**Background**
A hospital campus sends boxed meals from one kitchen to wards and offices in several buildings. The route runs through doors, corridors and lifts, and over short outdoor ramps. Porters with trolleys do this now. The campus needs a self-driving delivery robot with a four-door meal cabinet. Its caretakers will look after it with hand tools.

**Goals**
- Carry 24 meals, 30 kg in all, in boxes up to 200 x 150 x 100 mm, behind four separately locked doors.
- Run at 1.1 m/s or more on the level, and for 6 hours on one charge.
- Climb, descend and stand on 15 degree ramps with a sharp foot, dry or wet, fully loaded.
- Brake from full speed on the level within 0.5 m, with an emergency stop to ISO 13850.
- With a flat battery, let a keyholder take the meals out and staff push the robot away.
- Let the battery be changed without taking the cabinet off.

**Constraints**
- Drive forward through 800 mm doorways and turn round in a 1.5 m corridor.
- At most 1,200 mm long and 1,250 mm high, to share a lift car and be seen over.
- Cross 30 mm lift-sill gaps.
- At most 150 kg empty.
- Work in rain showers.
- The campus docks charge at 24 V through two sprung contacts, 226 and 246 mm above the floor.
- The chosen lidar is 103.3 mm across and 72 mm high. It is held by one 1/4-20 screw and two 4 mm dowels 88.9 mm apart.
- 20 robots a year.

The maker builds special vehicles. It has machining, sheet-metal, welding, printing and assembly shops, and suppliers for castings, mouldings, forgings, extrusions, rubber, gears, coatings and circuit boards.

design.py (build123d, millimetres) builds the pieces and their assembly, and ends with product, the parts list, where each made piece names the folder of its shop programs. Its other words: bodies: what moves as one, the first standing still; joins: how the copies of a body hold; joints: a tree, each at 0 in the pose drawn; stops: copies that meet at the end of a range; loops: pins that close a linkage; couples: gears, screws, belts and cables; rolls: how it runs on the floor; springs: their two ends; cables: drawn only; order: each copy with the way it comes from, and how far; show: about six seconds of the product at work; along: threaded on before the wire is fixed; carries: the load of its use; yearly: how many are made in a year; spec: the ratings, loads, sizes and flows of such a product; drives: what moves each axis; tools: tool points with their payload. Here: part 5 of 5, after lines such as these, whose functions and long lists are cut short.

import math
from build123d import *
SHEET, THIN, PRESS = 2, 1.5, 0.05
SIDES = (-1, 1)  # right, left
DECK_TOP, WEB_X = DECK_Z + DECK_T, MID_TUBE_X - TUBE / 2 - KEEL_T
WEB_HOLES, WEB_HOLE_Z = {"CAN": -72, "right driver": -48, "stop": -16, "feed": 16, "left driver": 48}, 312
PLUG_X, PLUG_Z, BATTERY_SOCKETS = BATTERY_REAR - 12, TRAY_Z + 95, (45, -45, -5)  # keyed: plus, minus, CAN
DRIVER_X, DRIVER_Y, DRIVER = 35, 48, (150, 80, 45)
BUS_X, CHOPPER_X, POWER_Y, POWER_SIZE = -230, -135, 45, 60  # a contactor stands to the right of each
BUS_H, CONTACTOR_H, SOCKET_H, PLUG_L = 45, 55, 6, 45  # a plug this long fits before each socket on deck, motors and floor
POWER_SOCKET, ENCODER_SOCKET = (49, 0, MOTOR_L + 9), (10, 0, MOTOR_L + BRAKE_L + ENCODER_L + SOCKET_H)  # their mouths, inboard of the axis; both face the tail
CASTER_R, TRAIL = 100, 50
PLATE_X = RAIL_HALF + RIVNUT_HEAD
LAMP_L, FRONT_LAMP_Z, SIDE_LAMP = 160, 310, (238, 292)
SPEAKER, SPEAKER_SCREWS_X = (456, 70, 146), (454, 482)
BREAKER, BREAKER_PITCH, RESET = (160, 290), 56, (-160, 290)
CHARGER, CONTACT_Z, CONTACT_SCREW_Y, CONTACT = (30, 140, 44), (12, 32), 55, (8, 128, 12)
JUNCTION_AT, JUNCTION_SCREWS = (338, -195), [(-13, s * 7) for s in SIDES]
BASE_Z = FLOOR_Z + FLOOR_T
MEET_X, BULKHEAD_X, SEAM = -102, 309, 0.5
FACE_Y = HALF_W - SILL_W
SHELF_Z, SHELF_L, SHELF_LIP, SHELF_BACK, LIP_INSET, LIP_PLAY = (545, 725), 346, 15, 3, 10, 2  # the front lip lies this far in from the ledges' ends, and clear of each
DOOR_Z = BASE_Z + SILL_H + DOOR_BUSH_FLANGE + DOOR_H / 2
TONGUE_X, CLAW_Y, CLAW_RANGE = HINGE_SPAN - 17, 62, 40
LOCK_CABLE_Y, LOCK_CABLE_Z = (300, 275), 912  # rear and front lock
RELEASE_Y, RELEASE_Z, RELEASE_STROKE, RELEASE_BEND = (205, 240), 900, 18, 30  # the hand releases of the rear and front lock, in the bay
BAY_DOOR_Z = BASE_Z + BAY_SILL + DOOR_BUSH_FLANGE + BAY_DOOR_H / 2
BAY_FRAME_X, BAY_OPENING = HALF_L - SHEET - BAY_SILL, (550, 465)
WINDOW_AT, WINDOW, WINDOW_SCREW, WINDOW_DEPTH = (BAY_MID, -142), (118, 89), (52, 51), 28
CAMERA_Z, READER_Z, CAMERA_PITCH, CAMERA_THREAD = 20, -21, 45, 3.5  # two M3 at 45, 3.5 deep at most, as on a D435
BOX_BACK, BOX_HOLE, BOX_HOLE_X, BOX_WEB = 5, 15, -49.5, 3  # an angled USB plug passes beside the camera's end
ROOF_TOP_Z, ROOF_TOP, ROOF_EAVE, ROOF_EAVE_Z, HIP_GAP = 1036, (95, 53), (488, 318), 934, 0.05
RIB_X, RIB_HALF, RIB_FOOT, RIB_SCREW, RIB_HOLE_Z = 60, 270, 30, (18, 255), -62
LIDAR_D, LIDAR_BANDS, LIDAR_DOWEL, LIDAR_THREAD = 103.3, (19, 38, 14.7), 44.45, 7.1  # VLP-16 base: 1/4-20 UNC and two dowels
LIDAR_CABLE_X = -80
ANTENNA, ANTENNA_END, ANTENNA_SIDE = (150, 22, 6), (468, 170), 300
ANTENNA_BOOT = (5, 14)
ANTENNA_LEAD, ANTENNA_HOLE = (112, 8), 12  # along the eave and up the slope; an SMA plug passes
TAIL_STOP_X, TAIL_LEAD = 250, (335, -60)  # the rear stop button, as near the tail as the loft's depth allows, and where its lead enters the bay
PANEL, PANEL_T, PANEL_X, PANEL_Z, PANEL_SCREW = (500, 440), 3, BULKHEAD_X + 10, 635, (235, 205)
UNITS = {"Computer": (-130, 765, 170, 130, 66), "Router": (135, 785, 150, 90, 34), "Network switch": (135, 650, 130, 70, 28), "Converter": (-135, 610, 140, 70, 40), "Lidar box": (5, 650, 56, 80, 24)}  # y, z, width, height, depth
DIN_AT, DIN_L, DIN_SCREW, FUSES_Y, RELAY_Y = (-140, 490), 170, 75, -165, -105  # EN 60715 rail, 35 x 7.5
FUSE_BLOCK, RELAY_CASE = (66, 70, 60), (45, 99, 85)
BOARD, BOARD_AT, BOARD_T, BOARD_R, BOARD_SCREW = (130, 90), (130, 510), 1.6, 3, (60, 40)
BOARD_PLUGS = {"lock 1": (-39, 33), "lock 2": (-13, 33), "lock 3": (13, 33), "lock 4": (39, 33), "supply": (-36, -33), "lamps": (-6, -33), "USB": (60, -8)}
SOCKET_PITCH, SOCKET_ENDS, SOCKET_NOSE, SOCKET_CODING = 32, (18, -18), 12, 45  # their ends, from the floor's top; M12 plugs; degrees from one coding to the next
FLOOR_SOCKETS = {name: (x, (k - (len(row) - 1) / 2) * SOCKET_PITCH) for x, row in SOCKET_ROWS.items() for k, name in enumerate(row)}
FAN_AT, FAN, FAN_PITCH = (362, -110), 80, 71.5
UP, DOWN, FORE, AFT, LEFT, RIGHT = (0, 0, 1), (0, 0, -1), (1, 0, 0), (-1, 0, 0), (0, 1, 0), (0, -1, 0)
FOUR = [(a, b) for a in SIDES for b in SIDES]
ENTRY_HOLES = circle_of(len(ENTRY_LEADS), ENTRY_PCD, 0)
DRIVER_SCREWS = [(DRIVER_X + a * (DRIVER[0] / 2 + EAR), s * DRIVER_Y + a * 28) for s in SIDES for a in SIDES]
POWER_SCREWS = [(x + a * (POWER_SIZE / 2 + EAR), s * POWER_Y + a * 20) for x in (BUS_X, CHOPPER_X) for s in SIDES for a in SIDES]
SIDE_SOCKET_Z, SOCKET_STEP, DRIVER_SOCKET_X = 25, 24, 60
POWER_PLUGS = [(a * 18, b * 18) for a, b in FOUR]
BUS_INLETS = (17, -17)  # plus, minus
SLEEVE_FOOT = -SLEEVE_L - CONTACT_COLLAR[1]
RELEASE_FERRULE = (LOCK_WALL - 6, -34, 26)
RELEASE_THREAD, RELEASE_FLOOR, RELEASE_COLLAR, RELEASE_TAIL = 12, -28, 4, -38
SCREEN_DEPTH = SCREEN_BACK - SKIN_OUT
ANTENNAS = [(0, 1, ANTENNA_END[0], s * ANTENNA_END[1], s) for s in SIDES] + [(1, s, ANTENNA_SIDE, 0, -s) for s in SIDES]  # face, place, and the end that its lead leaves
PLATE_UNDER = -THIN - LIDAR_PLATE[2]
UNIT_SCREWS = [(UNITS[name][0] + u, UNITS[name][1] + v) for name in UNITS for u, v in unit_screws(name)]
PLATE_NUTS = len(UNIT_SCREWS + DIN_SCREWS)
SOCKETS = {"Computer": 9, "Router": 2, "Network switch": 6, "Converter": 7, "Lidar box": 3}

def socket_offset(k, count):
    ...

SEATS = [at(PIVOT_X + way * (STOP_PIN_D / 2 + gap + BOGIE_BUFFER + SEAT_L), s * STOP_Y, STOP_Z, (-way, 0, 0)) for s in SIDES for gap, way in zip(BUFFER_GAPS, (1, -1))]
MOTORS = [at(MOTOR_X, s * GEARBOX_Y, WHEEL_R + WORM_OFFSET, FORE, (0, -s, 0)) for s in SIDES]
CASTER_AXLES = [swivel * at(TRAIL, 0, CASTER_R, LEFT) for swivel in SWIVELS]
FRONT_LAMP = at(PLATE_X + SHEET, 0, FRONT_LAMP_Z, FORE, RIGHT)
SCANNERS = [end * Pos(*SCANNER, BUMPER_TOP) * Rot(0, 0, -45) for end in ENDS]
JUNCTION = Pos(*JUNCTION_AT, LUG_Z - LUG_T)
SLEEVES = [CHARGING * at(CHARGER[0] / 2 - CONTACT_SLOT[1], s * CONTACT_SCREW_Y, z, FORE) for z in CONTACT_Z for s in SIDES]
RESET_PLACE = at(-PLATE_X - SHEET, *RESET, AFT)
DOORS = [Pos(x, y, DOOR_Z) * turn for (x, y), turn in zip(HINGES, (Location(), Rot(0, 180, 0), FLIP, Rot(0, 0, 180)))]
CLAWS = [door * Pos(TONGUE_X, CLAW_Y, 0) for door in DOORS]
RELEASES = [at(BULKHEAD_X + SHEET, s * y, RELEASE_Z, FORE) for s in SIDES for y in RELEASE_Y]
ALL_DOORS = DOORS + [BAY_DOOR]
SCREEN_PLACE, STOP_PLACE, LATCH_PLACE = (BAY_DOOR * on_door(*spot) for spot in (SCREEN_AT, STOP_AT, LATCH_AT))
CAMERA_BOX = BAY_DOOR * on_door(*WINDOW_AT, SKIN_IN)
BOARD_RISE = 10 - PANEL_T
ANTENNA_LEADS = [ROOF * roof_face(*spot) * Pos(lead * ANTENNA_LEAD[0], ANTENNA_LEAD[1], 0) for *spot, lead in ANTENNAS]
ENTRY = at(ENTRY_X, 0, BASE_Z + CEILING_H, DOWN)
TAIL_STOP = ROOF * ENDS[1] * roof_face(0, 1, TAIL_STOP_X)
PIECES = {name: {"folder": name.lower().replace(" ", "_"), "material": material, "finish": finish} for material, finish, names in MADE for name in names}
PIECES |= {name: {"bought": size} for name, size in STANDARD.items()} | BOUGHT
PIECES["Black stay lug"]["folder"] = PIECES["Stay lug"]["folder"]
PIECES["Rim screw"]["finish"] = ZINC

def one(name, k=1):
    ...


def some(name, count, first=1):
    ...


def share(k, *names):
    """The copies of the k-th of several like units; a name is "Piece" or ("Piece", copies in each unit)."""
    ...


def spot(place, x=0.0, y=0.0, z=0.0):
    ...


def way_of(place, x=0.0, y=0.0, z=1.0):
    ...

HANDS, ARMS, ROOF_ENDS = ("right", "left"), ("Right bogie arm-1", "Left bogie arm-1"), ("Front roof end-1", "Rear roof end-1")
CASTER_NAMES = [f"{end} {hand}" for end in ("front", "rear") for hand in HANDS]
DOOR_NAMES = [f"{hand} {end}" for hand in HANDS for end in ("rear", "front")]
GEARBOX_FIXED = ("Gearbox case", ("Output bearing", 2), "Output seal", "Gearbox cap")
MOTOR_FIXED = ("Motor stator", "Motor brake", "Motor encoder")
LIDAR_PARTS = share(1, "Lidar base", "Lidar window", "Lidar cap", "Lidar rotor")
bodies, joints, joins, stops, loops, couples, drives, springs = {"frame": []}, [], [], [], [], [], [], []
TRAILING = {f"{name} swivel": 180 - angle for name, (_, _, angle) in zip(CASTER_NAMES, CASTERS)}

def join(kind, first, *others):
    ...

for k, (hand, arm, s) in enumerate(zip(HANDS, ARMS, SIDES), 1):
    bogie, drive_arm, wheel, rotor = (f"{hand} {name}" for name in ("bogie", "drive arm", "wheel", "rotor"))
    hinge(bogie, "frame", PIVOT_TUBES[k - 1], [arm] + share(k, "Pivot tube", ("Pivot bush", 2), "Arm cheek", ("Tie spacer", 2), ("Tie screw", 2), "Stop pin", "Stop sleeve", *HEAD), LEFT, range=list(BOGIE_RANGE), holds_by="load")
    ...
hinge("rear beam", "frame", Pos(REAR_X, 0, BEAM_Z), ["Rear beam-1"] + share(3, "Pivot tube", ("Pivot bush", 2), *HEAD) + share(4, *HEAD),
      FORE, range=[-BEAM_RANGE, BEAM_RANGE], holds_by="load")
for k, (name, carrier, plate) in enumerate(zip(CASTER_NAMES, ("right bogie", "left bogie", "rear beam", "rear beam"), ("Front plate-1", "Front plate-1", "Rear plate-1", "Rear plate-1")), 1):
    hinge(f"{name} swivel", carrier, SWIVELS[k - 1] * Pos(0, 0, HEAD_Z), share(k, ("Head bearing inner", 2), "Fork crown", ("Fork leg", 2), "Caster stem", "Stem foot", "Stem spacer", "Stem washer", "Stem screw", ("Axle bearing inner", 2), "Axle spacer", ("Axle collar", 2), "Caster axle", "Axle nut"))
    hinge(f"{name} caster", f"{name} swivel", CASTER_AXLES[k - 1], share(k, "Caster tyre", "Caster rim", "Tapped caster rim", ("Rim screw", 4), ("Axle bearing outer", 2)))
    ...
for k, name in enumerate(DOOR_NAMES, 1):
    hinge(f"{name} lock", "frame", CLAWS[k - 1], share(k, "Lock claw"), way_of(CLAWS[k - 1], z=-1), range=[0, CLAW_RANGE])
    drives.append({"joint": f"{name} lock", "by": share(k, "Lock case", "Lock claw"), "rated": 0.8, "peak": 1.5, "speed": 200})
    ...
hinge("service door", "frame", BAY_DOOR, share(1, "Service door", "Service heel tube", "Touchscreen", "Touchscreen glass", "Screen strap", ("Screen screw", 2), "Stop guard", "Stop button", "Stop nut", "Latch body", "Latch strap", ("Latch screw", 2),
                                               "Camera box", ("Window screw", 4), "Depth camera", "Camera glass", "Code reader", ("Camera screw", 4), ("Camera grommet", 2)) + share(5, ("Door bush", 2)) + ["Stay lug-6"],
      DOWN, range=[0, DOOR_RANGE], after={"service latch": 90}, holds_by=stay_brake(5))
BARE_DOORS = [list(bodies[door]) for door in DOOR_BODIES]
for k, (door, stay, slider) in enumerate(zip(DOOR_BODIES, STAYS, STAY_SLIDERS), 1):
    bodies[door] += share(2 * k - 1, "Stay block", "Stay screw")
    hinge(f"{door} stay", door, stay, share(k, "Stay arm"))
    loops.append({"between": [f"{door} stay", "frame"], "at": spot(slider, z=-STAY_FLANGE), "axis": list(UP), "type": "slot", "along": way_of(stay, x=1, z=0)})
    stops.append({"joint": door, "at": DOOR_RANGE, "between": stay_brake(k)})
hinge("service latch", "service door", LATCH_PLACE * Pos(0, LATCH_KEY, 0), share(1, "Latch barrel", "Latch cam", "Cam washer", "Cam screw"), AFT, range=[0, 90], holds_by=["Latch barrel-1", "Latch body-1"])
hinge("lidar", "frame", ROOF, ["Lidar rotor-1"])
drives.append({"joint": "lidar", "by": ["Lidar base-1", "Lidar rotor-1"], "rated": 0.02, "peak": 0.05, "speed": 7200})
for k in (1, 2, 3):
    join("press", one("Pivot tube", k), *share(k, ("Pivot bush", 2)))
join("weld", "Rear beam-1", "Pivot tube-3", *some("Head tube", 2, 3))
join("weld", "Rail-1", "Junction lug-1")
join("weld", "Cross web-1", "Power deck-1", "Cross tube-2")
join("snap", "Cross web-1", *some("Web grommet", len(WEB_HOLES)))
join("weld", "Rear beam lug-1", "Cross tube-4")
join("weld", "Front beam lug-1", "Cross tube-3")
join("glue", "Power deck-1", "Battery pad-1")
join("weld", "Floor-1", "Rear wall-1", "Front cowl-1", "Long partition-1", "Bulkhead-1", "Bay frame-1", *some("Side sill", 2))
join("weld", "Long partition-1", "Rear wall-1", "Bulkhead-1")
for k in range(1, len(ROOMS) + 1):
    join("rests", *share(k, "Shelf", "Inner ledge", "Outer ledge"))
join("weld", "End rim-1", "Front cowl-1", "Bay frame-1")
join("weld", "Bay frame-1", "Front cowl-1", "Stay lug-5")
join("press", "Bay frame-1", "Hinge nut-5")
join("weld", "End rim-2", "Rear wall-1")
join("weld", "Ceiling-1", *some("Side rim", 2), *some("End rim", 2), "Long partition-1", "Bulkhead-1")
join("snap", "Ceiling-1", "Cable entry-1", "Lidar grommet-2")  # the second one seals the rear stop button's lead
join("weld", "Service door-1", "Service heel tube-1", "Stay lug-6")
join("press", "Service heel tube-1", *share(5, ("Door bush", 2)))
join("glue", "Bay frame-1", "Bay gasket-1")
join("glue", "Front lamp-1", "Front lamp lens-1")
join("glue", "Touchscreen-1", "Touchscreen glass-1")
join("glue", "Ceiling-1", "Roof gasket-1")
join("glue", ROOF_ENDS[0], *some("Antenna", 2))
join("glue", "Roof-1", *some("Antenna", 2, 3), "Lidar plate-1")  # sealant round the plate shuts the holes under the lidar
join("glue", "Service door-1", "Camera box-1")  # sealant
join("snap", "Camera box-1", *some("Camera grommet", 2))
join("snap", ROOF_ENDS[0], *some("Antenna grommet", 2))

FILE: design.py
join("snap", "Roof-1", "Lidar grommet-1", *some("Antenna grommet", 2, 3))
join("press", "Lidar plate-1", *some("Lidar dowel", 2))
join("press", "Bulkhead-1", *some("Plate standoff", 4))
join("press", "Electronics plate-1", *some("Board standoff", 4), *some("Plate nut", PLATE_NUTS))
join("snap", "Rear plate-1", *some("Charging grommet", 2))
join("snap", "DIN rail-1", "Fuse terminals-1", "Safety relay-1")


# ---------------------------------------------------------------- Order of assembly
def put(copies, way=UP, travel=60):
    return {"put": [copies] if isinstance(copies, str) else copies, "from": list(way), "travel": travel}


def lead(copies, *moves):
    return {"put": [copies] if isinstance(copies, str) else copies, "path": [list(move) for move in moves]}


def group(name, steps, way=UP, travel=300, **more):
    return [{"group": name, "steps": steps}, put("@" + name, way, travel) | more]


def back(way):
    return [-v for v in way]


def head_steps(k):
    lower, upper = share(k, ("Head bearing outer", 2))
    inner = share(k, ("Head bearing inner", 2))
    return [put([lower, inner[0]], DOWN), put(one("Stem spacer", k), UP, 90), put([upper, inner[1]], UP)]


def caster_steps(k):
    axle = way_of(CASTER_AXLES[k - 1])
    outer, inner, collars = (share(k, (name, 2)) for name in ("Axle bearing outer", "Axle bearing inner", "Axle collar"))
    wheel = [put(share(k, "Caster tyre", "Caster rim", "Tapped caster rim")), put(share(k, ("Rim screw", 4)), axle, 40), put([outer[0], inner[0]], axle, 30), put(one("Axle spacer", k), back(axle)), put([outer[1], inner[1]], back(axle), 30),
             put(collars[0], axle, 30), put(collars[1], back(axle), 30)]
    fork = [put(one("Fork crown", k)), put(share(k, ("Fork leg", 2)), DOWN), put(one("Caster stem", k), DOWN, 200), put(one("Stem foot", k), UP, 90), *group(f"caster wheel {k}", wheel, DOWN, 220), put(one("Caster axle", k), axle, 90), put(one("Axle nut", k), back(axle), 20)]
    return [*group(f"caster {k}", fork, DOWN, 110), put(one("Stem washer", k), UP, 35), put(one("Stem screw", k), UP, 35), put(one("Head cap", k), UP, 15)]


def bogie_steps(k):
    """Both arms are offered up together, and the shaft goes through them afterwards."""
    out, inward = (0, SIDES[k - 1], 0), (0, -SIDES[k - 1], 0)
    bushes, drive_bushes = share(k, ("Pivot bush", 2)), share(k + 3, ("Pivot bush", 2))
    gearmotor = [put(share(k, *GEARBOX_FIXED, "Gearbox output", "Gearbox worm", "Freewheel lever")), put(share(k, *MOTOR_FIXED, "Motor rotor"), FORE), put(share(k, ("Motor screw", 4)), FORE, 200)]
    drive_arm = [put(one("Drive arm", k)), put(one("Drive arm tube", k), out), put(drive_bushes[0], inward), put(drive_bushes[1], out), *group(f"gearmotor {k}", gearmotor, out, 160), put(share(k, ("Gearbox screw", 4)), inward, 30)]
    arm = [put(ARMS[k - 1]), put(one("Pivot tube", k), out, 80), put(one("Stop pin", k), out, 110), put(one("Head tube", k), FORE), put(one("Stop sleeve", k), inward), put(share(k, ("Tie spacer", 2)), inward, 80),
           put(one("Arm cheek", k), inward), put(share(k, ("Tie screw", 2)), out, 70), put(bushes[0], inward), put(bushes[1], out), *head_steps(k), *caster_steps(k), *group(f"drive arm {k}", drive_arm, inward, 220)]
    return group(f"bogie {k}", arm, DOWN, 260)


def spring_steps(k):
    """With the drive arm hanging and the eye bolt run forward, the spring is hooked in with a pull of 65 N; the rear nut then draws it up, and the front nut locks it."""
    front_nut, rear_nut = share(k, ("Eye bolt nut", 2))
    return [*group(f"eye bolt {k}", [put(one("Eye bolt", k)), put(front_nut, AFT, 110)], FORE, 110), put(rear_nut, AFT, 100), put(one("Drive spring", k))]


def wheel_steps(k):
    out, inward = (0, SIDES[k - 1], 0), (0, -SIDES[k - 1], 0)
    wheel = [put(share(k, "Drive rim", "Drive tyre", "Tyre valve")), put(one("Wheel hub", k), inward, 100), put(share(k, ("Wheel screw", 4)), inward, 70)]
    return [put(one("Pivot washer", k), out), put(one("Pivot screw", k), out), put(one("Wheel key", k), FORE, 12), *group(f"drive wheel {k}", wheel, out, 150), put(one("Hub washer", k), out), put(one("Hub nut", k), out)]


def bumper_steps(k):
    out, (first, second) = (FORE, AFT)[k - 1], share(k, ("Bumper fascia", 2))
    steps = [put(("Front plate-1", "Rear plate-1")[k - 1]), put([first, second], DOWN), put(share(k, ("Skirt lug", 2)), UP), put(share(k, "Bumper top", "Scanner top")), put(share(k, "Scanner base", "Scanner hood"), UP, 100), put(share(k, ("Scanner screw", 2)), DOWN)]
    if k == 1:
        steps += [put("Speaker-1", DOWN), put(some("Speaker screw", 2), UP, 160), put(["Front lamp-1", "Front lamp lens-1"], FORE, 100), put("Lamp nut-1", AFT)]
    else:
        charger = [put("Charging block-1"), put(some("Charging contact", 2), AFT), put(some("Contact sleeve", 4), FORE), put(some("Contact screw", 4), FORE)]
        steps += [put(some("Charging grommet", 2), AFT, 100), put("Breaker-1", FORE), put(some("Breaker screw", 2) + ["Reset button-1"], AFT, 100), put("Reset nut-1", FORE),
                  *group("charger", charger, AFT, 100), put(some("Charging block screw", 2), DOWN)]
    return [*group(f"bumper {k}", steps, out, 150), put(share(k, ("Bumper screw", 2)), out, 100)]


def skirt_steps(k):
    out = (0, SIDES[k - 1], 0)
    steps = [put(("Right skirt-1", "Left skirt-1")[k - 1]), put(share(k, "Side lamp", "Side lamp lens"), DOWN, 130), put(one("Lamp nut", k + 1))]
    return [*group(f"skirt {k}", steps, out, 150), put(share(k, ("Fender screw", 4), ("Skirt screw", 4)), out, 120)]


def door_steps(k):
    out, bushes = way_of(DOORS[k - 1], y=-1, z=0), share(k, ("Door bush", 2))
    steps = [put(one("Cargo door", k)), put(one("Heel tube", k), back(out)), put(share(k, ("Striker stud", 2), "Black stay lug"), back(out)), put(bushes[0], way_of(DOORS[k - 1])), put(bushes[1], way_of(DOORS[k - 1], z=-1)),
             put(one("Door pull", k), out), put(one("Striker", k), back(out)), put(share(k, ("Pull nut", 2), ("Striker washer", 2)), back(out)), put(share(k, ("Striker nut", 2)), back(out))]
    return [put(one("Door gasket", k), out), *group(f"door {k}", steps, out, 100, aside={one("Lock claw", k): way_of(DOORS[k - 1], x=-14, z=0)})]  # the claw is turned open for this, not pushed aside


def open_door_steps(k):
    """The hinge's screw and the stay go in from inside."""
    door = ALL_DOORS[k - 1]
    out, opened = way_of(door, y=-250, z=0), {"aside": {copy: way_of(door, y=-400, z=0) for copy in BARE_DOORS[k - 1]}}  # the door is swung open for this, not pushed aside
    return [lead(one("Hinge screw", k), way_of(door, y=40, z=0), (*way_of(door, x=100, z=0)[:2], 80), out) | opened,
            lead(share(k, "Stay arm", ("Stay block", 2)), (0, 0, -20), out) | opened, lead(share(k, ("Stay screw", 2)), (0, 0, -40), out) | opened]


def post_steps(k):
    return group(f"buffer post {k}", [put(one("Buffer post", k)), put(one("Buffer seat", k), way_of(SEATS[k - 1]))], (0, -SIDES[k > 2], 0), 50)


def wall_steps(k):
    """The walls of one side, with what is welded or pressed to them on the bench."""
    ledges, studs, inward = share(k, ("Inner ledge", 4)), share(k, ("Lock stud", 4)), (0, -SIDES[k - 1], 0)
    return (group(f"cross partition {k}", [put(one("Cross partition", k)), put(studs[:2], FORE), put(studs[2:], AFT), put(ledges[:2], AFT), put(ledges[2:], FORE)], UP, 600),
            group(f"face frame {k}", [put(one("Face frame", k)), put(share(k, ("Hinge nut", 2), ("Stay lug", 2)), inward)], UP, 600))


def room_steps(k):
    """Through the door openings of one side; the shelves come last, so that a straight driver reaches every screw."""
    out, rooms = (0, 400 * SIDES[k - 1], 0), list(zip((2 * k - 1, 2 * k), SIDES))
    steps = [lead(share(k, ("Wall grommet", 2)), (30, 0, 0), (0, 0, -100), out), *[lead(share(n, "Lock case", "Lock claw"), (40 * s, 0, 0), out) for n, s in rooms]]
    steps += [lead(share(n, ("Lock nut", 2)), (150 * s, 0, 0), out) for n, s in rooms] + [lead(share(k, ("Door magnet", 2)), out), lead(share(k, ("Drain plug", 2)), (0, 0, 60), out)]
    steps += [lead(share(k, ("Release nut", 2)), (-80, 0, 0), (0, 0, -100), out)]
    steps += [lead([one(name, n + k) for n in (0, 2, 6)], (0, 0, -100), out) for name in ("Roof washer", "Roof screw")]
    return [*steps, lead(share(k, ("Shelf", 4)), (0, 0, SHELF_LIP + 1), out)]


def into_bay(copies, rise=100):
    return lead(copies, (0, 0, rise), (250, 0, 0))


frame_steps = [
    put("Rail-1"), put(some("Cross tube", 4), LEFT), put("Rail-2", LEFT), put("Keel plate-1", DOWN), put(["Battery tray-1", "Power deck-1"], LEFT, 250), put("Keel plate-2", LEFT, 100), put("Cross web-1", AFT),
    put("Pivot boss-1", RIGHT), put("Pivot boss-2", LEFT), put(some("Gate lug", 2), AFT), put(some("Spring lug", 2), DOWN),
    *[step for k in (1, 2, 3, 4) for step in post_steps(k)], put(some("Mount lug", 4) + ["Junction lug-1"]), put(["Rear beam lug-1", "Front beam lug-1"], DOWN, 130),
    put(some("Rivet nut", 4), RIGHT), put(some("Rivet nut", 4, 5), LEFT), put(some("Rivet nut", 2, 9), FORE), put(some("Rivet nut", 2, 11), AFT), put(some("Rivet nut", 2, 13), DOWN),
    *[lead(some("Bogie buffer", 4)[n::2], (12 * s, 0, 0), (0, 0, -250)) for n, s in enumerate(SIDES)], put(some("Beam buffer", 2), DOWN),
    put(some("Post plug", 8)[::2], DOWN, 300), put(some("Post plug", 8)[1::2]), put(some("Web grommet", len(WEB_HOLES)), FORE, 20), put("Junction box-1", DOWN), put(some("Junction screw", 2), DOWN, 100),
]
beam_steps = [put("Rear beam-1"), put("Pivot tube-3", FORE), put(some("Head tube", 2, 3), UP, 90), put("Pivot bush-5", AFT), put("Pivot bush-6", FORE), *head_steps(3), *head_steps(4), *caster_steps(3), *caster_steps(4)]
battery_steps = [put("Battery-1"), put("Battery gate-1", AFT), put(some("Battery screw", 2), AFT)]
roof_steps = [
    put("Lidar plate-1"), *[step for k, out in ((1, FORE), (2, AFT)) for step in group(f"roof rib {k}", [put(one("Roof rib", k)), put(share(k, ("Roof nut", 2)))], out, 60)], put("Roof-1"), put(list(ROOF_ENDS)),
    *[step for k in (1, 2) for step in group(f"end rib {k}", [put(one("End rib", k)), put(share(k + 2, ("Roof nut", 2)))], DOWN, 60)],
    put(some("Lidar dowel", 2)), put("Inertial unit-1", DOWN, 150), put(some("Inertial unit screw", 2), DOWN, 150), put(LIDAR_PARTS), put("Lidar washer-1", DOWN, 150), put("Lidar screw-1", DOWN, 150), put(some("Antenna", 4) + ["Lidar grommet-1"]),
    *[put(one("Antenna grommet", k), way_of(place)) for k, place in enumerate(ANTENNA_LEADS, 1)],
    put("Stop guard-2", way_of(TAIL_STOP)), put("Stop button-2", way_of(TAIL_STOP), 100), put("Stop nut-2", back(way_of(TAIL_STOP)))]
panel_steps = [put("Electronics plate-1"), put(some("Board standoff", 4) + some("Plate nut", PLATE_NUTS), AFT), put([one(name) for name in UNITS] + ["DIN rail-1", "Lock board-1"], FORE),
               put(some("Unit screw", len(UNIT_SCREWS)) + some("Rail screw", 2) + some("Board screw", 4), FORE, 100), put(["Fuse terminals-1", "Safety relay-1"], FORE)]
service_door_steps = [
    put("Service door-1"), put(["Service heel tube-1", "Stay lug-6"], AFT), put("Door bush-9"), put("Door bush-10", DOWN), put(["Touchscreen-1", "Touchscreen glass-1"], FORE), put("Screen strap-1", AFT), put(some("Screen screw", 2), AFT),
    put("Stop guard-1", FORE), put("Stop button-1", FORE, 100), put("Stop nut-1", AFT), put("Camera box-1", AFT), put(some("Window screw", 4), FORE), put(some("Camera grommet", 2), AFT),
    put(["Depth camera-1", "Camera glass-1"], FORE), put("Code reader-1", FORE), put(some("Camera screw", 4), AFT),
    put(["Latch body-1", "Latch barrel-1"], FORE), put(["Latch strap-1", "Latch cam-1"], AFT), put("Cam washer-1", AFT), put(some("Latch screw", 2) + ["Cam screw-1"], AFT)]
(right_partition, right_frame), (left_partition, left_frame) = wall_steps(1), wall_steps(2)
cabinet_steps = [
    put("Floor-1"), put("Long partition-1"), *right_partition, *left_partition,
    *group("bulkhead", [put("Bulkhead-1"), put(some("Plate standoff", 4) + some("Outer ledge", 2, 3) + some("Outer ledge", 2, 7), AFT, 80)], UP, 600),
    *group("rear wall", [put("Rear wall-1"), put(some("Outer ledge", 2) + some("Outer ledge", 2, 5), FORE, 80)], AFT), *right_frame, *left_frame,
    put("Door post-1", RIGHT), put("Door post-2", LEFT), put("Side sill-1", RIGHT), put("Side sill-2", LEFT),
    *group("cowl", [put("Front cowl-1"), put(some("Bay sill", 2), AFT, 220), *group("bay frame", [put("Bay frame-1"), put(["Hinge nut-5", "Stay lug-5"], AFT)], AFT, 220)], FORE),
    put(some("Side rim", 2)), put(some("End rim", 2)), put("Ceiling-1"), put(some("Corner cap", 4)), put(some("Cabinet mount", 4), DOWN),
    *[lead(share(k + 2, ("Wall grommet", 2)), (60, 0, 0), (0, -120 * s, -150), (250, 0, 0)) for k, s in enumerate(SIDES, 1)], into_bay("Cable entry-1", -100),
    *[lead(share(k, "Release barrel", "Release knob"), (60, 0, 0), (0, 0, -100), (250, 0, 0)) for k in (1, 2, 3, 4)],
    into_bay([one(f"{name} floor socket") for name in FLOOR_SOCKETS] + ["Fan-1", "Outlet filter-1"]), into_bay("Fan guard-1"), into_bay(some("Fan screw", 4) + some("Outlet screw", 4)),
    put(["Roof gasket-1", "Lidar grommet-2"]), *group("roof", roof_steps, UP, 150), into_bay(some("Roof washer", 2, 5), -100), into_bay(some("Roof screw", 2, 5), -100),
    {"group": "panel", "steps": panel_steps}, put("@panel", FORE, 250), put(some("Plate screw", 4), FORE, 220), *room_steps(1), *room_steps(2),
    *[step for k in (1, 2, 3, 4) for step in door_steps(k)], put("Bay gasket-1", FORE), {"group": "service door", "steps": service_door_steps},
    lead("@service door", (0, -15, 0), (150, 0, 0)) | {"turn": {"at": [BAY_FRAME_X - SHEET, BAY_OPENING[0] / 2, BAY_DOOR_Z], "axis": list(UP), "angle": 8}},  # cam first, then swung shut
    put(some("Hinge rod", 4) + ["Service hinge rod-1"], DOWN, 570), put(some("Hinge pin", 5), DOWN, 55), *[step for k in range(1, 6) for step in open_door_steps(k)],
]
order = [
    *frame_steps, *group("rear beam", beam_steps, DOWN), put("Beam pin-1", AFT, 100), put("Pivot washer-3", FORE), put("Pivot screw-3", FORE),
    put(some("Motor driver", 2) + some("Contactor", 2) + ["Fused bus bar-1", "Brake chopper-1"], UP, 200), put(some("Deck screw", len(DRIVER_SCREWS + POWER_SCREWS)), UP, 200),
    *bogie_steps(1), *bogie_steps(2), put("Pivot shaft-1", LEFT, 460), put(some("Boss screw", 2), FORE), *spring_steps(1), *spring_steps(2), *wheel_steps(1), *wheel_steps(2),
    put("Battery pad-1", AFT, 600), *group("battery", battery_steps, AFT, 600), put(some("Gate screw", 2), AFT, 20),
    *bumper_steps(1), *bumper_steps(2), *skirt_steps(1), *skirt_steps(2), *group("cabinet", cabinet_steps), put(some("Mount screw", 4), DOWN, 300),
]


# ---------------------------------------------------------------- Wiring
# Each lead is one cable with all its cores. Its keyed plugs and ties aren't drawn
def lay(d, stations, finish="black rubber"):
    return {"d": d, "finish": finish, "through": [[body, [round(v, 2) for v in point], [round(v, 4) for v in way]] for body, point, way in stations]}


def cable(d, *corners, finish="black rubber", radius=None):
    """Straight runs between corners (x, y, z) or (x, y, z, body), bent to 3.2 diameters' radius or more."""
    points, on = [Vector(c[:3]) for c in corners], [c[3] if len(c) > 3 else "frame" for c in corners]
    ways = [(b - a).normalized() for a, b in zip(points, points[1:])]
    stations = [(on[0], points[0], ways[0])]
    for body, corner, before, after in zip(on[1:], points[1:], ways, ways[1:]):
        setback = (radius or 3.2 * d) * math.tan(math.radians(before.get_angle(after)) / 2)
        stations += [(body, corner - before * setback, before), (body, corner + after * setback, after)]
    return lay(d, stations + [(on[-1], points[-1], ways[-1])], finish)


def motor_lead(d, arm, start, end):
    """Forward from the motor's plug, and back to the driver's in a loose loop that is tied nowhere; it rolls as the arm moves the motor's end 50 to and fro."""
    start, end, plug, inward = Vector(start), Vector(end), Vector(FORE) * PLUG_L, Vector(0, -math.copysign(1, start[1]), 0)
    bend = start + plug + Vector(FORE) * MOTOR_SLACK
    return lay(d, [(arm, start, FORE), (arm, bend, FORE), (arm, bend + (Vector(FORE) + inward) * MOTOR_LOOP, inward), ("frame", end + plug, AFT), ("frame", end, AFT)])


def socket(name, k):
    y, z, _, high, depth = UNITS[name]
    return PANEL_X + PANEL_T + depth + 4, y + socket_offset(k, SOCKETS[name]), z + 14 - high / 2


def board_plug(name):
    u, v = BOARD_PLUGS[name]
    return PANEL_X + PANEL_T + BOARD_RISE + BOARD_T, BOARD_AT[0] + u, BOARD_AT[1] + v


def into(end, lane):
    """The last two corners of a lead that comes along the lane x and plugs in from the front."""
    return (lane, *end[1:]), end


def patch(d, start, end, lane, finish="black rubber"):
    return cable(d, *into(start, lane)[::-1], *into(end, lane), finish=finish)


def floor_socket(name, below=False, beside=0):
    """Where two leads share a plug, each lies beside its middle."""
    x, y = FLOOR_SOCKETS[name]
    return x + beside, y, BASE_Z + SOCKET_ENDS[below]


def to_floor(d, start, lane, name, level=None, beside=0, finish="black rubber"):
    """From a socket in the bay to the top of a floor socket: along the lane x, and in at a level, its own if none is given."""
    end = floor_socket(name, beside=beside)
    return cable(d, *into(start, lane)[::-1], (lane, end[1], level or start[2]), *down_to(end, level or start[2]), finish=finish)


def from_floor(name, level, beside=0):
    return down_to(floor_socket(name, True, beside), level)[::-1]


def through_web(name, level):
    """Comes back from the floor sockets at a level, and rises to its grommet."""
    return (250, WEB_HOLES[name], level), (180, WEB_HOLES[name], WEB_HOLE_Z)


def over_deck(name, end):
    """On from the grommet, over the heavy links and down to a socket."""
    return (105, WEB_HOLES[name], WEB_HOLE_Z), (55, WEB_HOLES[name], HIGH_LANE), *down_to(end, HIGH_LANE)


def top_socket(x, y, k):
    u, v = POWER_PLUGS[k]
    return x + u, y + v, DECK_TOP + (BUS_H if y > 0 else CONTACTOR_H) + SOCKET_H


def driver_top(s, end, k=0):
    """A socket on top of a driver: at its front (end 1) or rear (-1), k places outboard of the middle."""
    return DRIVER_X + end * DRIVER_SOCKET_X, s * (DRIVER_Y + k * SOCKET_STEP), DECK_TOP + DRIVER[2] + SOCKET_H


def driver_front(s, k):
    return DRIVER_X + (DRIVER[0] + SOCKET_H) / 2, s * (DRIVER_Y + k * SOCKET_STEP), DECK_TOP + SIDE_SOCKET_Z


def down_to(end, level):
    return (*end[:2], level), end


def bridge(d, start, end, level, finish="black rubber"):
    return cable(d, *down_to(start, level)[::-1], *down_to(end, level), finish=finish)


def through_entry(k, above, below):
    (x, y, _) = spot(ENTRY, *ENTRY_HOLES[k])
    return (x, y, above), (x, y, below)


def door_lead(d, start, end, lane, hinge_y):
    """Along the service door to its hinge side, and down in a hanging loop to the bay."""
    door = "service door"
    return cable(d, (*start, door), (lane + 15, *start[1:], door), (lane + 15, hinge_y, max(start[2], 700), door), (lane - 30, hinge_y - 20, 420), (lane - 30, hinge_y + 40, 420), (lane, hinge_y + 40, end[2]), *into(end, lane))


RED, BLUE, YELLOW = "#b02018 plastic", "#27509b plastic", "#d9b21f plastic"
PLUS_Y, MINUS_Y, GAUGE_Y = BATTERY_SOCKETS
BUS, CHOPPER, FIRST, SECOND = (BUS_X, POWER_Y), (CHOPPER_X, POWER_Y), (BUS_X, -POWER_Y), (CHOPPER_X, -POWER_Y)  # first and second contactor
BUS_PLUS, BUS_MINUS = ((BUS_X - (POWER_SIZE + SOCKET_H) / 2, POWER_Y + y, DECK_TOP + SIDE_SOCKET_Z) for y in BUS_INLETS)
LINK_Z, HIGH_LANE, LOW_LANE = 325, 340, 282  # the heavy links arch over their plugs, and the leads from the bay pass over them
MOTOR_LOOP, MOTOR_SLACK = 40, 15  # the loop's radius, and what it can roll back
FUSES_FRONT, BREAKER_X = PANEL_X + PANEL_T + FUSE_BLOCK[2], 16 - PLATE_X
RELAY = {name: (PANEL_X + PANEL_T + RELAY_CASE[2], RELAY_Y + 11 * s, DIN_AT[1] + 36 - 18 * k)
         for s, column in zip(SIDES, (("computer", "supply", "button"), ("Front scanner", "Rear scanner", "Driver", "Stop"))) for k, name in enumerate(column)}
ATTIC_Z = ROOF_TOP_Z + RIB_HOLE_Z
# Rails
#   24 V, 60 A: battery (protection board and fuse inside) - breaker - bus bar, in 16 mm2. The charging contacts join the bus bar through a 25 A breaker and a diode, so they are dead off the dock.
#     The battery reports its charge, current and temperature on the drivers' CAN line.
#   24 V drive, 2 x 25 A, 45 A peak: bus bar - two contactors in series - chopper, in 16 mm2 - each driver, in 2 x 6 mm2. Each driver feeds its motor and brake and reads the freewheel switch
#     through one hybrid lead, and reads its encoder through another. The chopper burns what the drivers return when the battery is full or cut off: about 100 W down 15 degrees.
#   24 V control, 15 A: bus bar - fuse terminals - safety relay (scanners, contactor coils, brakes), touchscreen and converter.
#   12 V, 16 A, each branch fused: converter - computer, router, network switch, lidar box (lidar), fan, lock board. On the board, the three lamps and the loudspeaker have a fuse of their own, and so has each lock.
#     A lock opens while the board pulls its control wire low, and shuts when it lets go. Without power, or if it jams, its knob in the bay pulls it open.
#   5 V, 2 A: the computer's USB - depth camera, code reader, inertial unit. The lock board takes its orders by USB too.
# Stop: either button's two contacts, either scanner's two zone outputs, too high a wheel speed, or the loss of the computer's heartbeat open the safety relay. Its two instant outputs drop the
#   stop-request inputs of both drivers, through the drivers' safety lead, and the drivers brake by themselves, whatever the computer orders. After 0.7 s its timed outputs open both torque-off
#   channels, the brake coils' supply and both contactors, whatever the drivers do; they open at once if the encoders show no braking after 0.1 s. It shuts again only when both mirror contacts
#   report open and, after a button, when reset is pressed; the first contactor then charges the drivers through the second's resistor.
# Fields: each driver repeats its encoder to the relay on the safety lead. By both wheels' speed and direction the relay's field-select outputs switch both scanners: the field reaches 0.9 m
#   the way the robot goes at full speed, 0.45 m up to 0.6 m/s and 0.2 m up to 0.3 m/s. At rest and up to 0.1 m/s it ends at the bumpers; the computer may ask for that to dock, in a lift car
#   and to back away, and the relay then trips above 0.1 m/s. Lamps and loudspeaker warn meanwhile.
# Slopes, which the inertial unit measures: only the drive wheels brake, so the computer sets the drivers' speed and their braking ramp by the fall ahead. The tyres then need a friction under 0.5:
#   to 5 degrees 1.26 m/s and 2 m/s2, a stop in 0.4 m; to 10 degrees 0.6 m/s and 0.9 m/s2, 0.2 m; to 15 degrees 0.2 m/s and 0.3 m/s2, 0.07 m. Uphill it accelerates at 0.2 m/s2 at most.
#   Going down, a sharp ramp foot asks 0.44 at 12 degrees, and at 15 degrees 0.62 for the last 0.15 m before the drive wheels reach the flat; in the wet such a foot needs a transition.
# All that runs between chassis and cabinet unplugs at the seven floor sockets, each of its own coding.
cables = [
    cable(8, (PLUG_X, PLUS_Y, PLUG_Z), (BREAKER_X, PLUS_Y, PLUG_Z), (BREAKER_X, PLUS_Y, BREAKER[1] - 11), (BREAKER_X, BREAKER[0] - 37, BREAKER[1] - 11), finish=RED),  # battery plus
    cable(8, (BREAKER_X, BREAKER[0] - 37, BREAKER[1] + 13), (BREAKER_X, 75, BREAKER[1] + 13), (-336, 75, BREAKER[1] + 13), *into(BUS_PLUS, -336), finish=RED),
    cable(8, *into((PLUG_X, MINUS_Y, PLUG_Z), -368)[::-1], *into(BUS_MINUS, -368)),  # battery minus
    *[bridge(8, top_socket(*start), top_socket(*end), LINK_Z, RED) for start, end in (((*BUS, 2), (*FIRST, 3)), ((*FIRST, 2), (*SECOND, 0)), ((*SECOND, 1), (*CHOPPER, 0)))],  # plus, through both contactors
    bridge(8, top_socket(*BUS, 3), top_socket(*CHOPPER, 1), LINK_Z),  # minus
    *[bridge(11, top_socket(*CHOPPER, k), driver_top(s, -1), LINK_Z, RED) for k, s in zip((2, 3), SIDES)],  # drivers' supply, both poles
    *[motor_lead(d, f"{hand} drive arm", spot(motor, *mouth), driver_front(s, k))  # motor, brake and freewheel switch; encoder
      for motor, hand, s in zip(MOTORS, HANDS, SIDES) for d, mouth, k in ((10, POWER_SOCKET, 0), (5, ENCODER_SOCKET, -1))],

    *[cable(5, spot(place, 0, 0, SLEEVE_FOOT - 4), (x, -CONTACT_SCREW_Y, place.position.Z), (x, -CONTACT_SCREW_Y, level), (-295, -CONTACT_SCREW_Y, level), *down_to((u, v + beside, w), level), finish=finish)
      for u, v, w in [top_socket(*BUS, 0)] for place, x, level, beside, finish in zip(SLEEVES[1::2], (-394, -416), (305, 315), (-3, 3), ("black rubber", RED))],  # charging
    cable(8, *from_floor("Feed", LOW_LANE - 6), *through_web("feed", LOW_LANE - 6), *over_deck("feed", top_socket(*BUS, 1))),  # feed of the bay
    to_floor(8, (FUSES_FRONT, FUSES_Y + 20, DIN_AT[1] - 29), 450, "Feed"),
    to_floor(6, RELAY["Stop"], 430, "Stop", finish=YELLOW),  # stop lead: both contactors' coils and mirror contacts, reset
    cable(6, *from_floor("Stop", LOW_LANE), *through_web("stop", LOW_LANE), *over_deck("stop", top_socket(*SECOND, 2)), finish=YELLOW),
    bridge(4, top_socket(*SECOND, 3), top_socket(*FIRST, 1), HIGH_LANE, YELLOW),
    cable(4, spot(RESET_PLACE, 0, 0, -26), (-392, *RESET), (-392, -80, RESET[1]), (-340, -80, WEB_HOLE_Z), *down_to(top_socket(*FIRST, 0), WEB_HOLE_Z), finish=YELLOW),  # reset button
    to_floor(7, RELAY["Driver"], 432, "Driver", finish=YELLOW),  # drivers' safety lead: two stop-request and two torque-off channels, brake supply, encoder repeats
    *[cable(5, *from_floor("Driver", level, beside), *through_web(f"{hand} driver", level), *down_to(driver_top(s, 1), WEB_HOLE_Z), finish=YELLOW) for hand, s, level, beside in zip(HANDS, SIDES, (254, 264), (3, -3))],
    to_floor(6, socket("Computer", 7), 426, "CAN", 560, finish=BLUE),  # CAN: computer, both drivers, battery
    cable(6, *from_floor("CAN", 266), *through_web("CAN", 266), *down_to(driver_top(-1, 1, 1), WEB_HOLE_Z), finish=BLUE),
    bridge(5, driver_top(-1, 1, -1), driver_top(1, 1, -1), 305, BLUE),
    cable(5, *down_to(driver_top(1, 1, 1), 305)[::-1], (50, 72, 305), (0, GAUGE_Y, 264), (-250, GAUGE_Y, 264), (-310, GAUGE_Y, 216), (-358, GAUGE_Y, 216), *into((PLUG_X, GAUGE_Y, PLUG_Z), -358), finish=BLUE),
    *[wire for name, port, lane, level in (("Front scanner", 1, 404, 575), ("Rear scanner", 0, 388, 532))  # scanners: data to the switch; supply, field select and zone outputs to the safety relay
      for wire in (to_floor(5, socket("Network switch", port), lane, name, level, -2.5, BLUE), to_floor(4, RELAY[name], 428, name, beside=2.5, finish=YELLOW))],
    cable(6, *from_floor("Front scanner", LOW_LANE), (395, 215, 290), spot(SCANNERS[0], 0, -90, 14), spot(SCANNERS[0], 0, -38, 14)),
    cable(6, *from_floor("Rear scanner", LOW_LANE), (320, -80, LOW_LANE), (280, -80, 318), (250, -162, 318), (-385, -162, 318), (-400, -210, 310), spot(SCANNERS[1], 0, -90, 14), spot(SCANNERS[1], 0, -38, 14)),
    to_floor(6, board_plug("lamps"), 462, "Lamp", 448),  # lamps and loudspeaker
    cable(6, *from_floor("Lamp", LOW_LANE), (JUNCTION_AT[0], -120, 288), spot(JUNCTION, 0, 14, -40)),
    cable(5, spot(FRONT_LAMP, 13, 8, 4), (PLATE_X + 6, -60, FRONT_LAMP_Z - 8), (PLATE_X + 10, -110, 280), (PLATE_X + 10, -257, 268), (410, -257, 268), (410, *spot(JUNCTION, 0, -6, -58)[1:]), spot(JUNCTION, 49, -6, -58)),
    cable(5, (SIDE_LAMP[0], 11 - SIDE_LAMP[1], 308), (SIDE_LAMP[0], -150, 308), (JUNCTION_AT[0], -150, 308), spot(JUNCTION, 0, 14, -27)),
    cable(5, (SIDE_LAMP[0], SIDE_LAMP[1] - 11, 308), (SIDE_LAMP[0], -105, 308), (JUNCTION_AT[0] - 10, -105, 308), (JUNCTION_AT[0], -150, 320), spot(JUNCTION, 0, 14, -15)),
    cable(5, (SPEAKER_SCREWS_X[0] - 9, SPEAKER[1], 198), (405, SPEAKER[1], 198), (405, SPEAKER[1], 250), (405, *spot(JUNCTION, 0, -6, -73)[1:]), spot(JUNCTION, 49, -6, -73)),
    patch(6, (FUSES_FRONT, FUSES_Y - 18, DIN_AT[1] + 15), socket("Converter", 0), 410, RED),
    patch(4, (FUSES_FRONT, FUSES_Y + 20, DIN_AT[1] + 15), RELAY["supply"], 425, RED),
    patch(4, socket("Computer", 8), RELAY["computer"], 451, YELLOW),  # heartbeat
    patch(5, socket("Converter", 1), socket("Computer", 2), 412, RED),
    patch(4, socket("Converter", 3), socket("Router", 0), 412, RED),
    patch(4, socket("Converter", 4), socket("Network switch", 2), 412, RED),
    patch(5, socket("Converter", 5), board_plug("supply"), 396, RED),
    patch(4, socket("Converter", 6), socket("Lidar box", 0), 384, RED),
    patch(5, socket("Lidar box", 2), socket("Network switch", 5), 456, BLUE),
    cable(3, *into(socket("Converter", 2), 415)[::-1], (415, FAN_AT[1], 560), (415, FAN_AT[1], BASE_Z + 20), (FAN_AT[0] + FAN / 2, FAN_AT[1], BASE_Z + 20), finish=RED),
    patch(5, socket("Computer", 6), socket("Router", 1), 438, BLUE),
    patch(5, socket("Computer", 5), socket("Network switch", 3), 418, BLUE),
    patch(4, socket("Computer", 4), board_plug("USB"), 444),
    *[cable(4.5, *down_to((MEET_X + a * 7, s * (FACE_Y - 8), DOOR_Z + 20), 850)[::-1], (MEET_X + a * 50, s * y, LOCK_CABLE_Z), (lane, s * y, LOCK_CABLE_Z), (lane, s * y, 562), *into(board_plug(f"lock {k}"), lane))
      for k, ((s, a), y, lane) in enumerate(zip(FOUR, LOCK_CABLE_Y * 2, (362, 370, 378, 368)), 1)],  # locks and door switches: up behind the stile, and along under the ceiling
    *[cable(4.5, *down_to((x, side, DOOR_Z + RELEASE_FERRULE[2]), RELEASE_Z)[::-1], *into(spot(release, z=RELEASE_TAIL), MEET_X + swing), finish="#8d9296 plastic", radius=RELEASE_BEND)
      for claw, release, swing in zip(CLAWS, RELEASES, (-55, 20) * 2) for x, side, _ in [spot(claw, *RELEASE_FERRULE)]],  # the Bowden cables of the hand releases go the same way
    cable(5, (-LIDAR_D / 2 - 5, 0, ROOF_TOP_Z + 10), (LIDAR_CABLE_X - 1, 0, ROOF_TOP_Z + 10), (LIDAR_CABLE_X - 1, 0, ATTIC_Z), (100, 0, ATTIC_Z), *through_entry(0, 952, 700), *into(socket("Lidar box", 1), 371)),  # lidar
    cable(4, (0, 18, ROOF_TOP_Z + PLATE_UNDER - 16), (0, 18, ATTIC_Z + 8), (100, 18, ATTIC_Z + 8), *through_entry(3, 945, 895), (420, socket("Computer", 3)[1], 845), *into(socket("Computer", 3), 420)),  # inertial unit
    *[cable(2.5, spot(place, way * (ANTENNA[0] / 2 + ANTENNA_BOOT[1] - ANTENNA_LEAD[0]), -ANTENNA_LEAD[1], 3), spot(place, 0, 0, 11), spot(place, 0, 0, -10), (min(place.position.X + 40, 385), place.position.Y * 0.95, 940),
            *through_entry(k, 942, 905), *down_to((340, y, UNITS["Router"][1] + UNITS["Router"][3] / 2), 880))
      for place, (*_, way), k, y in zip(ANTENNA_LEADS, ANTENNAS, (1, 5, 2, 4), (110, 185, 85, 160))],
    door_lead(5, spot(STOP_PLACE, 0, 0, -40), RELAY["button"], 428, -228),  # stop button, two channels
    cable(5, spot(TAIL_STOP, 0, 0, -40), spot(TAIL_STOP, 0, 0, -58), (-110, -100, ATTIC_Z), (100, -100, ATTIC_Z), (*TAIL_LEAD, 960), (*TAIL_LEAD, 890), (TAIL_LEAD[0], -34, 850),
          (TAIL_LEAD[0], -34, 558), (TAIL_LEAD[0], -95, 558), (TAIL_LEAD[0], -95, DIN_AT[1] + RELAY_CASE[1] / 2)),  # rear stop button, two channels: through the ribs, and down beside the computer to the relay's top
    door_lead(5, spot(SCREEN_PLACE, -70, -50, -SCREEN_DEPTH), (FUSES_FRONT, FUSES_Y, DIN_AT[1] - 15), 444, -250),  # touchscreen
    door_lead(5, spot(SCREEN_PLACE, -40, -38, -SCREEN_DEPTH), socket("Network switch", 4), 434, -264),
    door_lead(4, spot(CAMERA_BOX, BOX_HOLE_X, CAMERA_Z, 12 - WINDOW_DEPTH), socket("Computer", 0), 424, -272),  # depth camera and reader
    door_lead(4, spot(CAMERA_BOX, BOX_HOLE_X, READER_Z, 12 - WINDOW_DEPTH), socket("Computer", 1), 438, -254),
]

TRIP = 600
product = {
    "name": "Six-wheel delivery robot with a four-door meal cabinet",
    "yearly": 20,
    "pieces": PIECES,
    "bodies": bodies,
    "joins": joins,
    "joints": joints,
    "stops": stops,
    "loops": loops,
    "couples": couples,
    "springs": springs,
    "drives": drives,
    "rolls": {"along": list(FORE), "wheels": [[f"{hand} wheel", one("Drive tyre", k)] for k, hand in enumerate(HANDS, 1)]},
    "tools": [{"on": "Floor-1", "at": [MEET_X, 0, SHELF_Z[0]], "payload_kg": 30}],
    "carries": [{"on": some("Shelf", 8), "newtons": 200}, {"on": ["Floor-1"], "newtons": 100}],
    "cables": cables,
    "order": order,
    "show": [
        {"move": TRAILING | {"lidar": 360}, "seconds": 0.8},
        {"move": {"roll": TRIP, "lidar": 1440} | {f"{name} caster": -math.degrees(TRIP / CASTER_R) for name in CASTER_NAMES}, "seconds": 1.8},
        {"move": {f"{name} lock": CLAW_RANGE for name in DOOR_NAMES}, "seconds": 0.4},
        {"move": {f"{name} door": 100 for name in DOOR_NAMES} | {"lidar": 1800}, "seconds": 1.5},
        {"move": {f"{name} door": 0 for name in DOOR_NAMES} | {"lidar": 2160}, "seconds": 1.2},
        {"move": {f"{name} lock": 0 for name in DOOR_NAMES}, "seconds": 0.4},
    ],
    "spec": {"size": [1074, None, 1108], "grams": 120000, "volts": 24, "run_hours": 6},
}
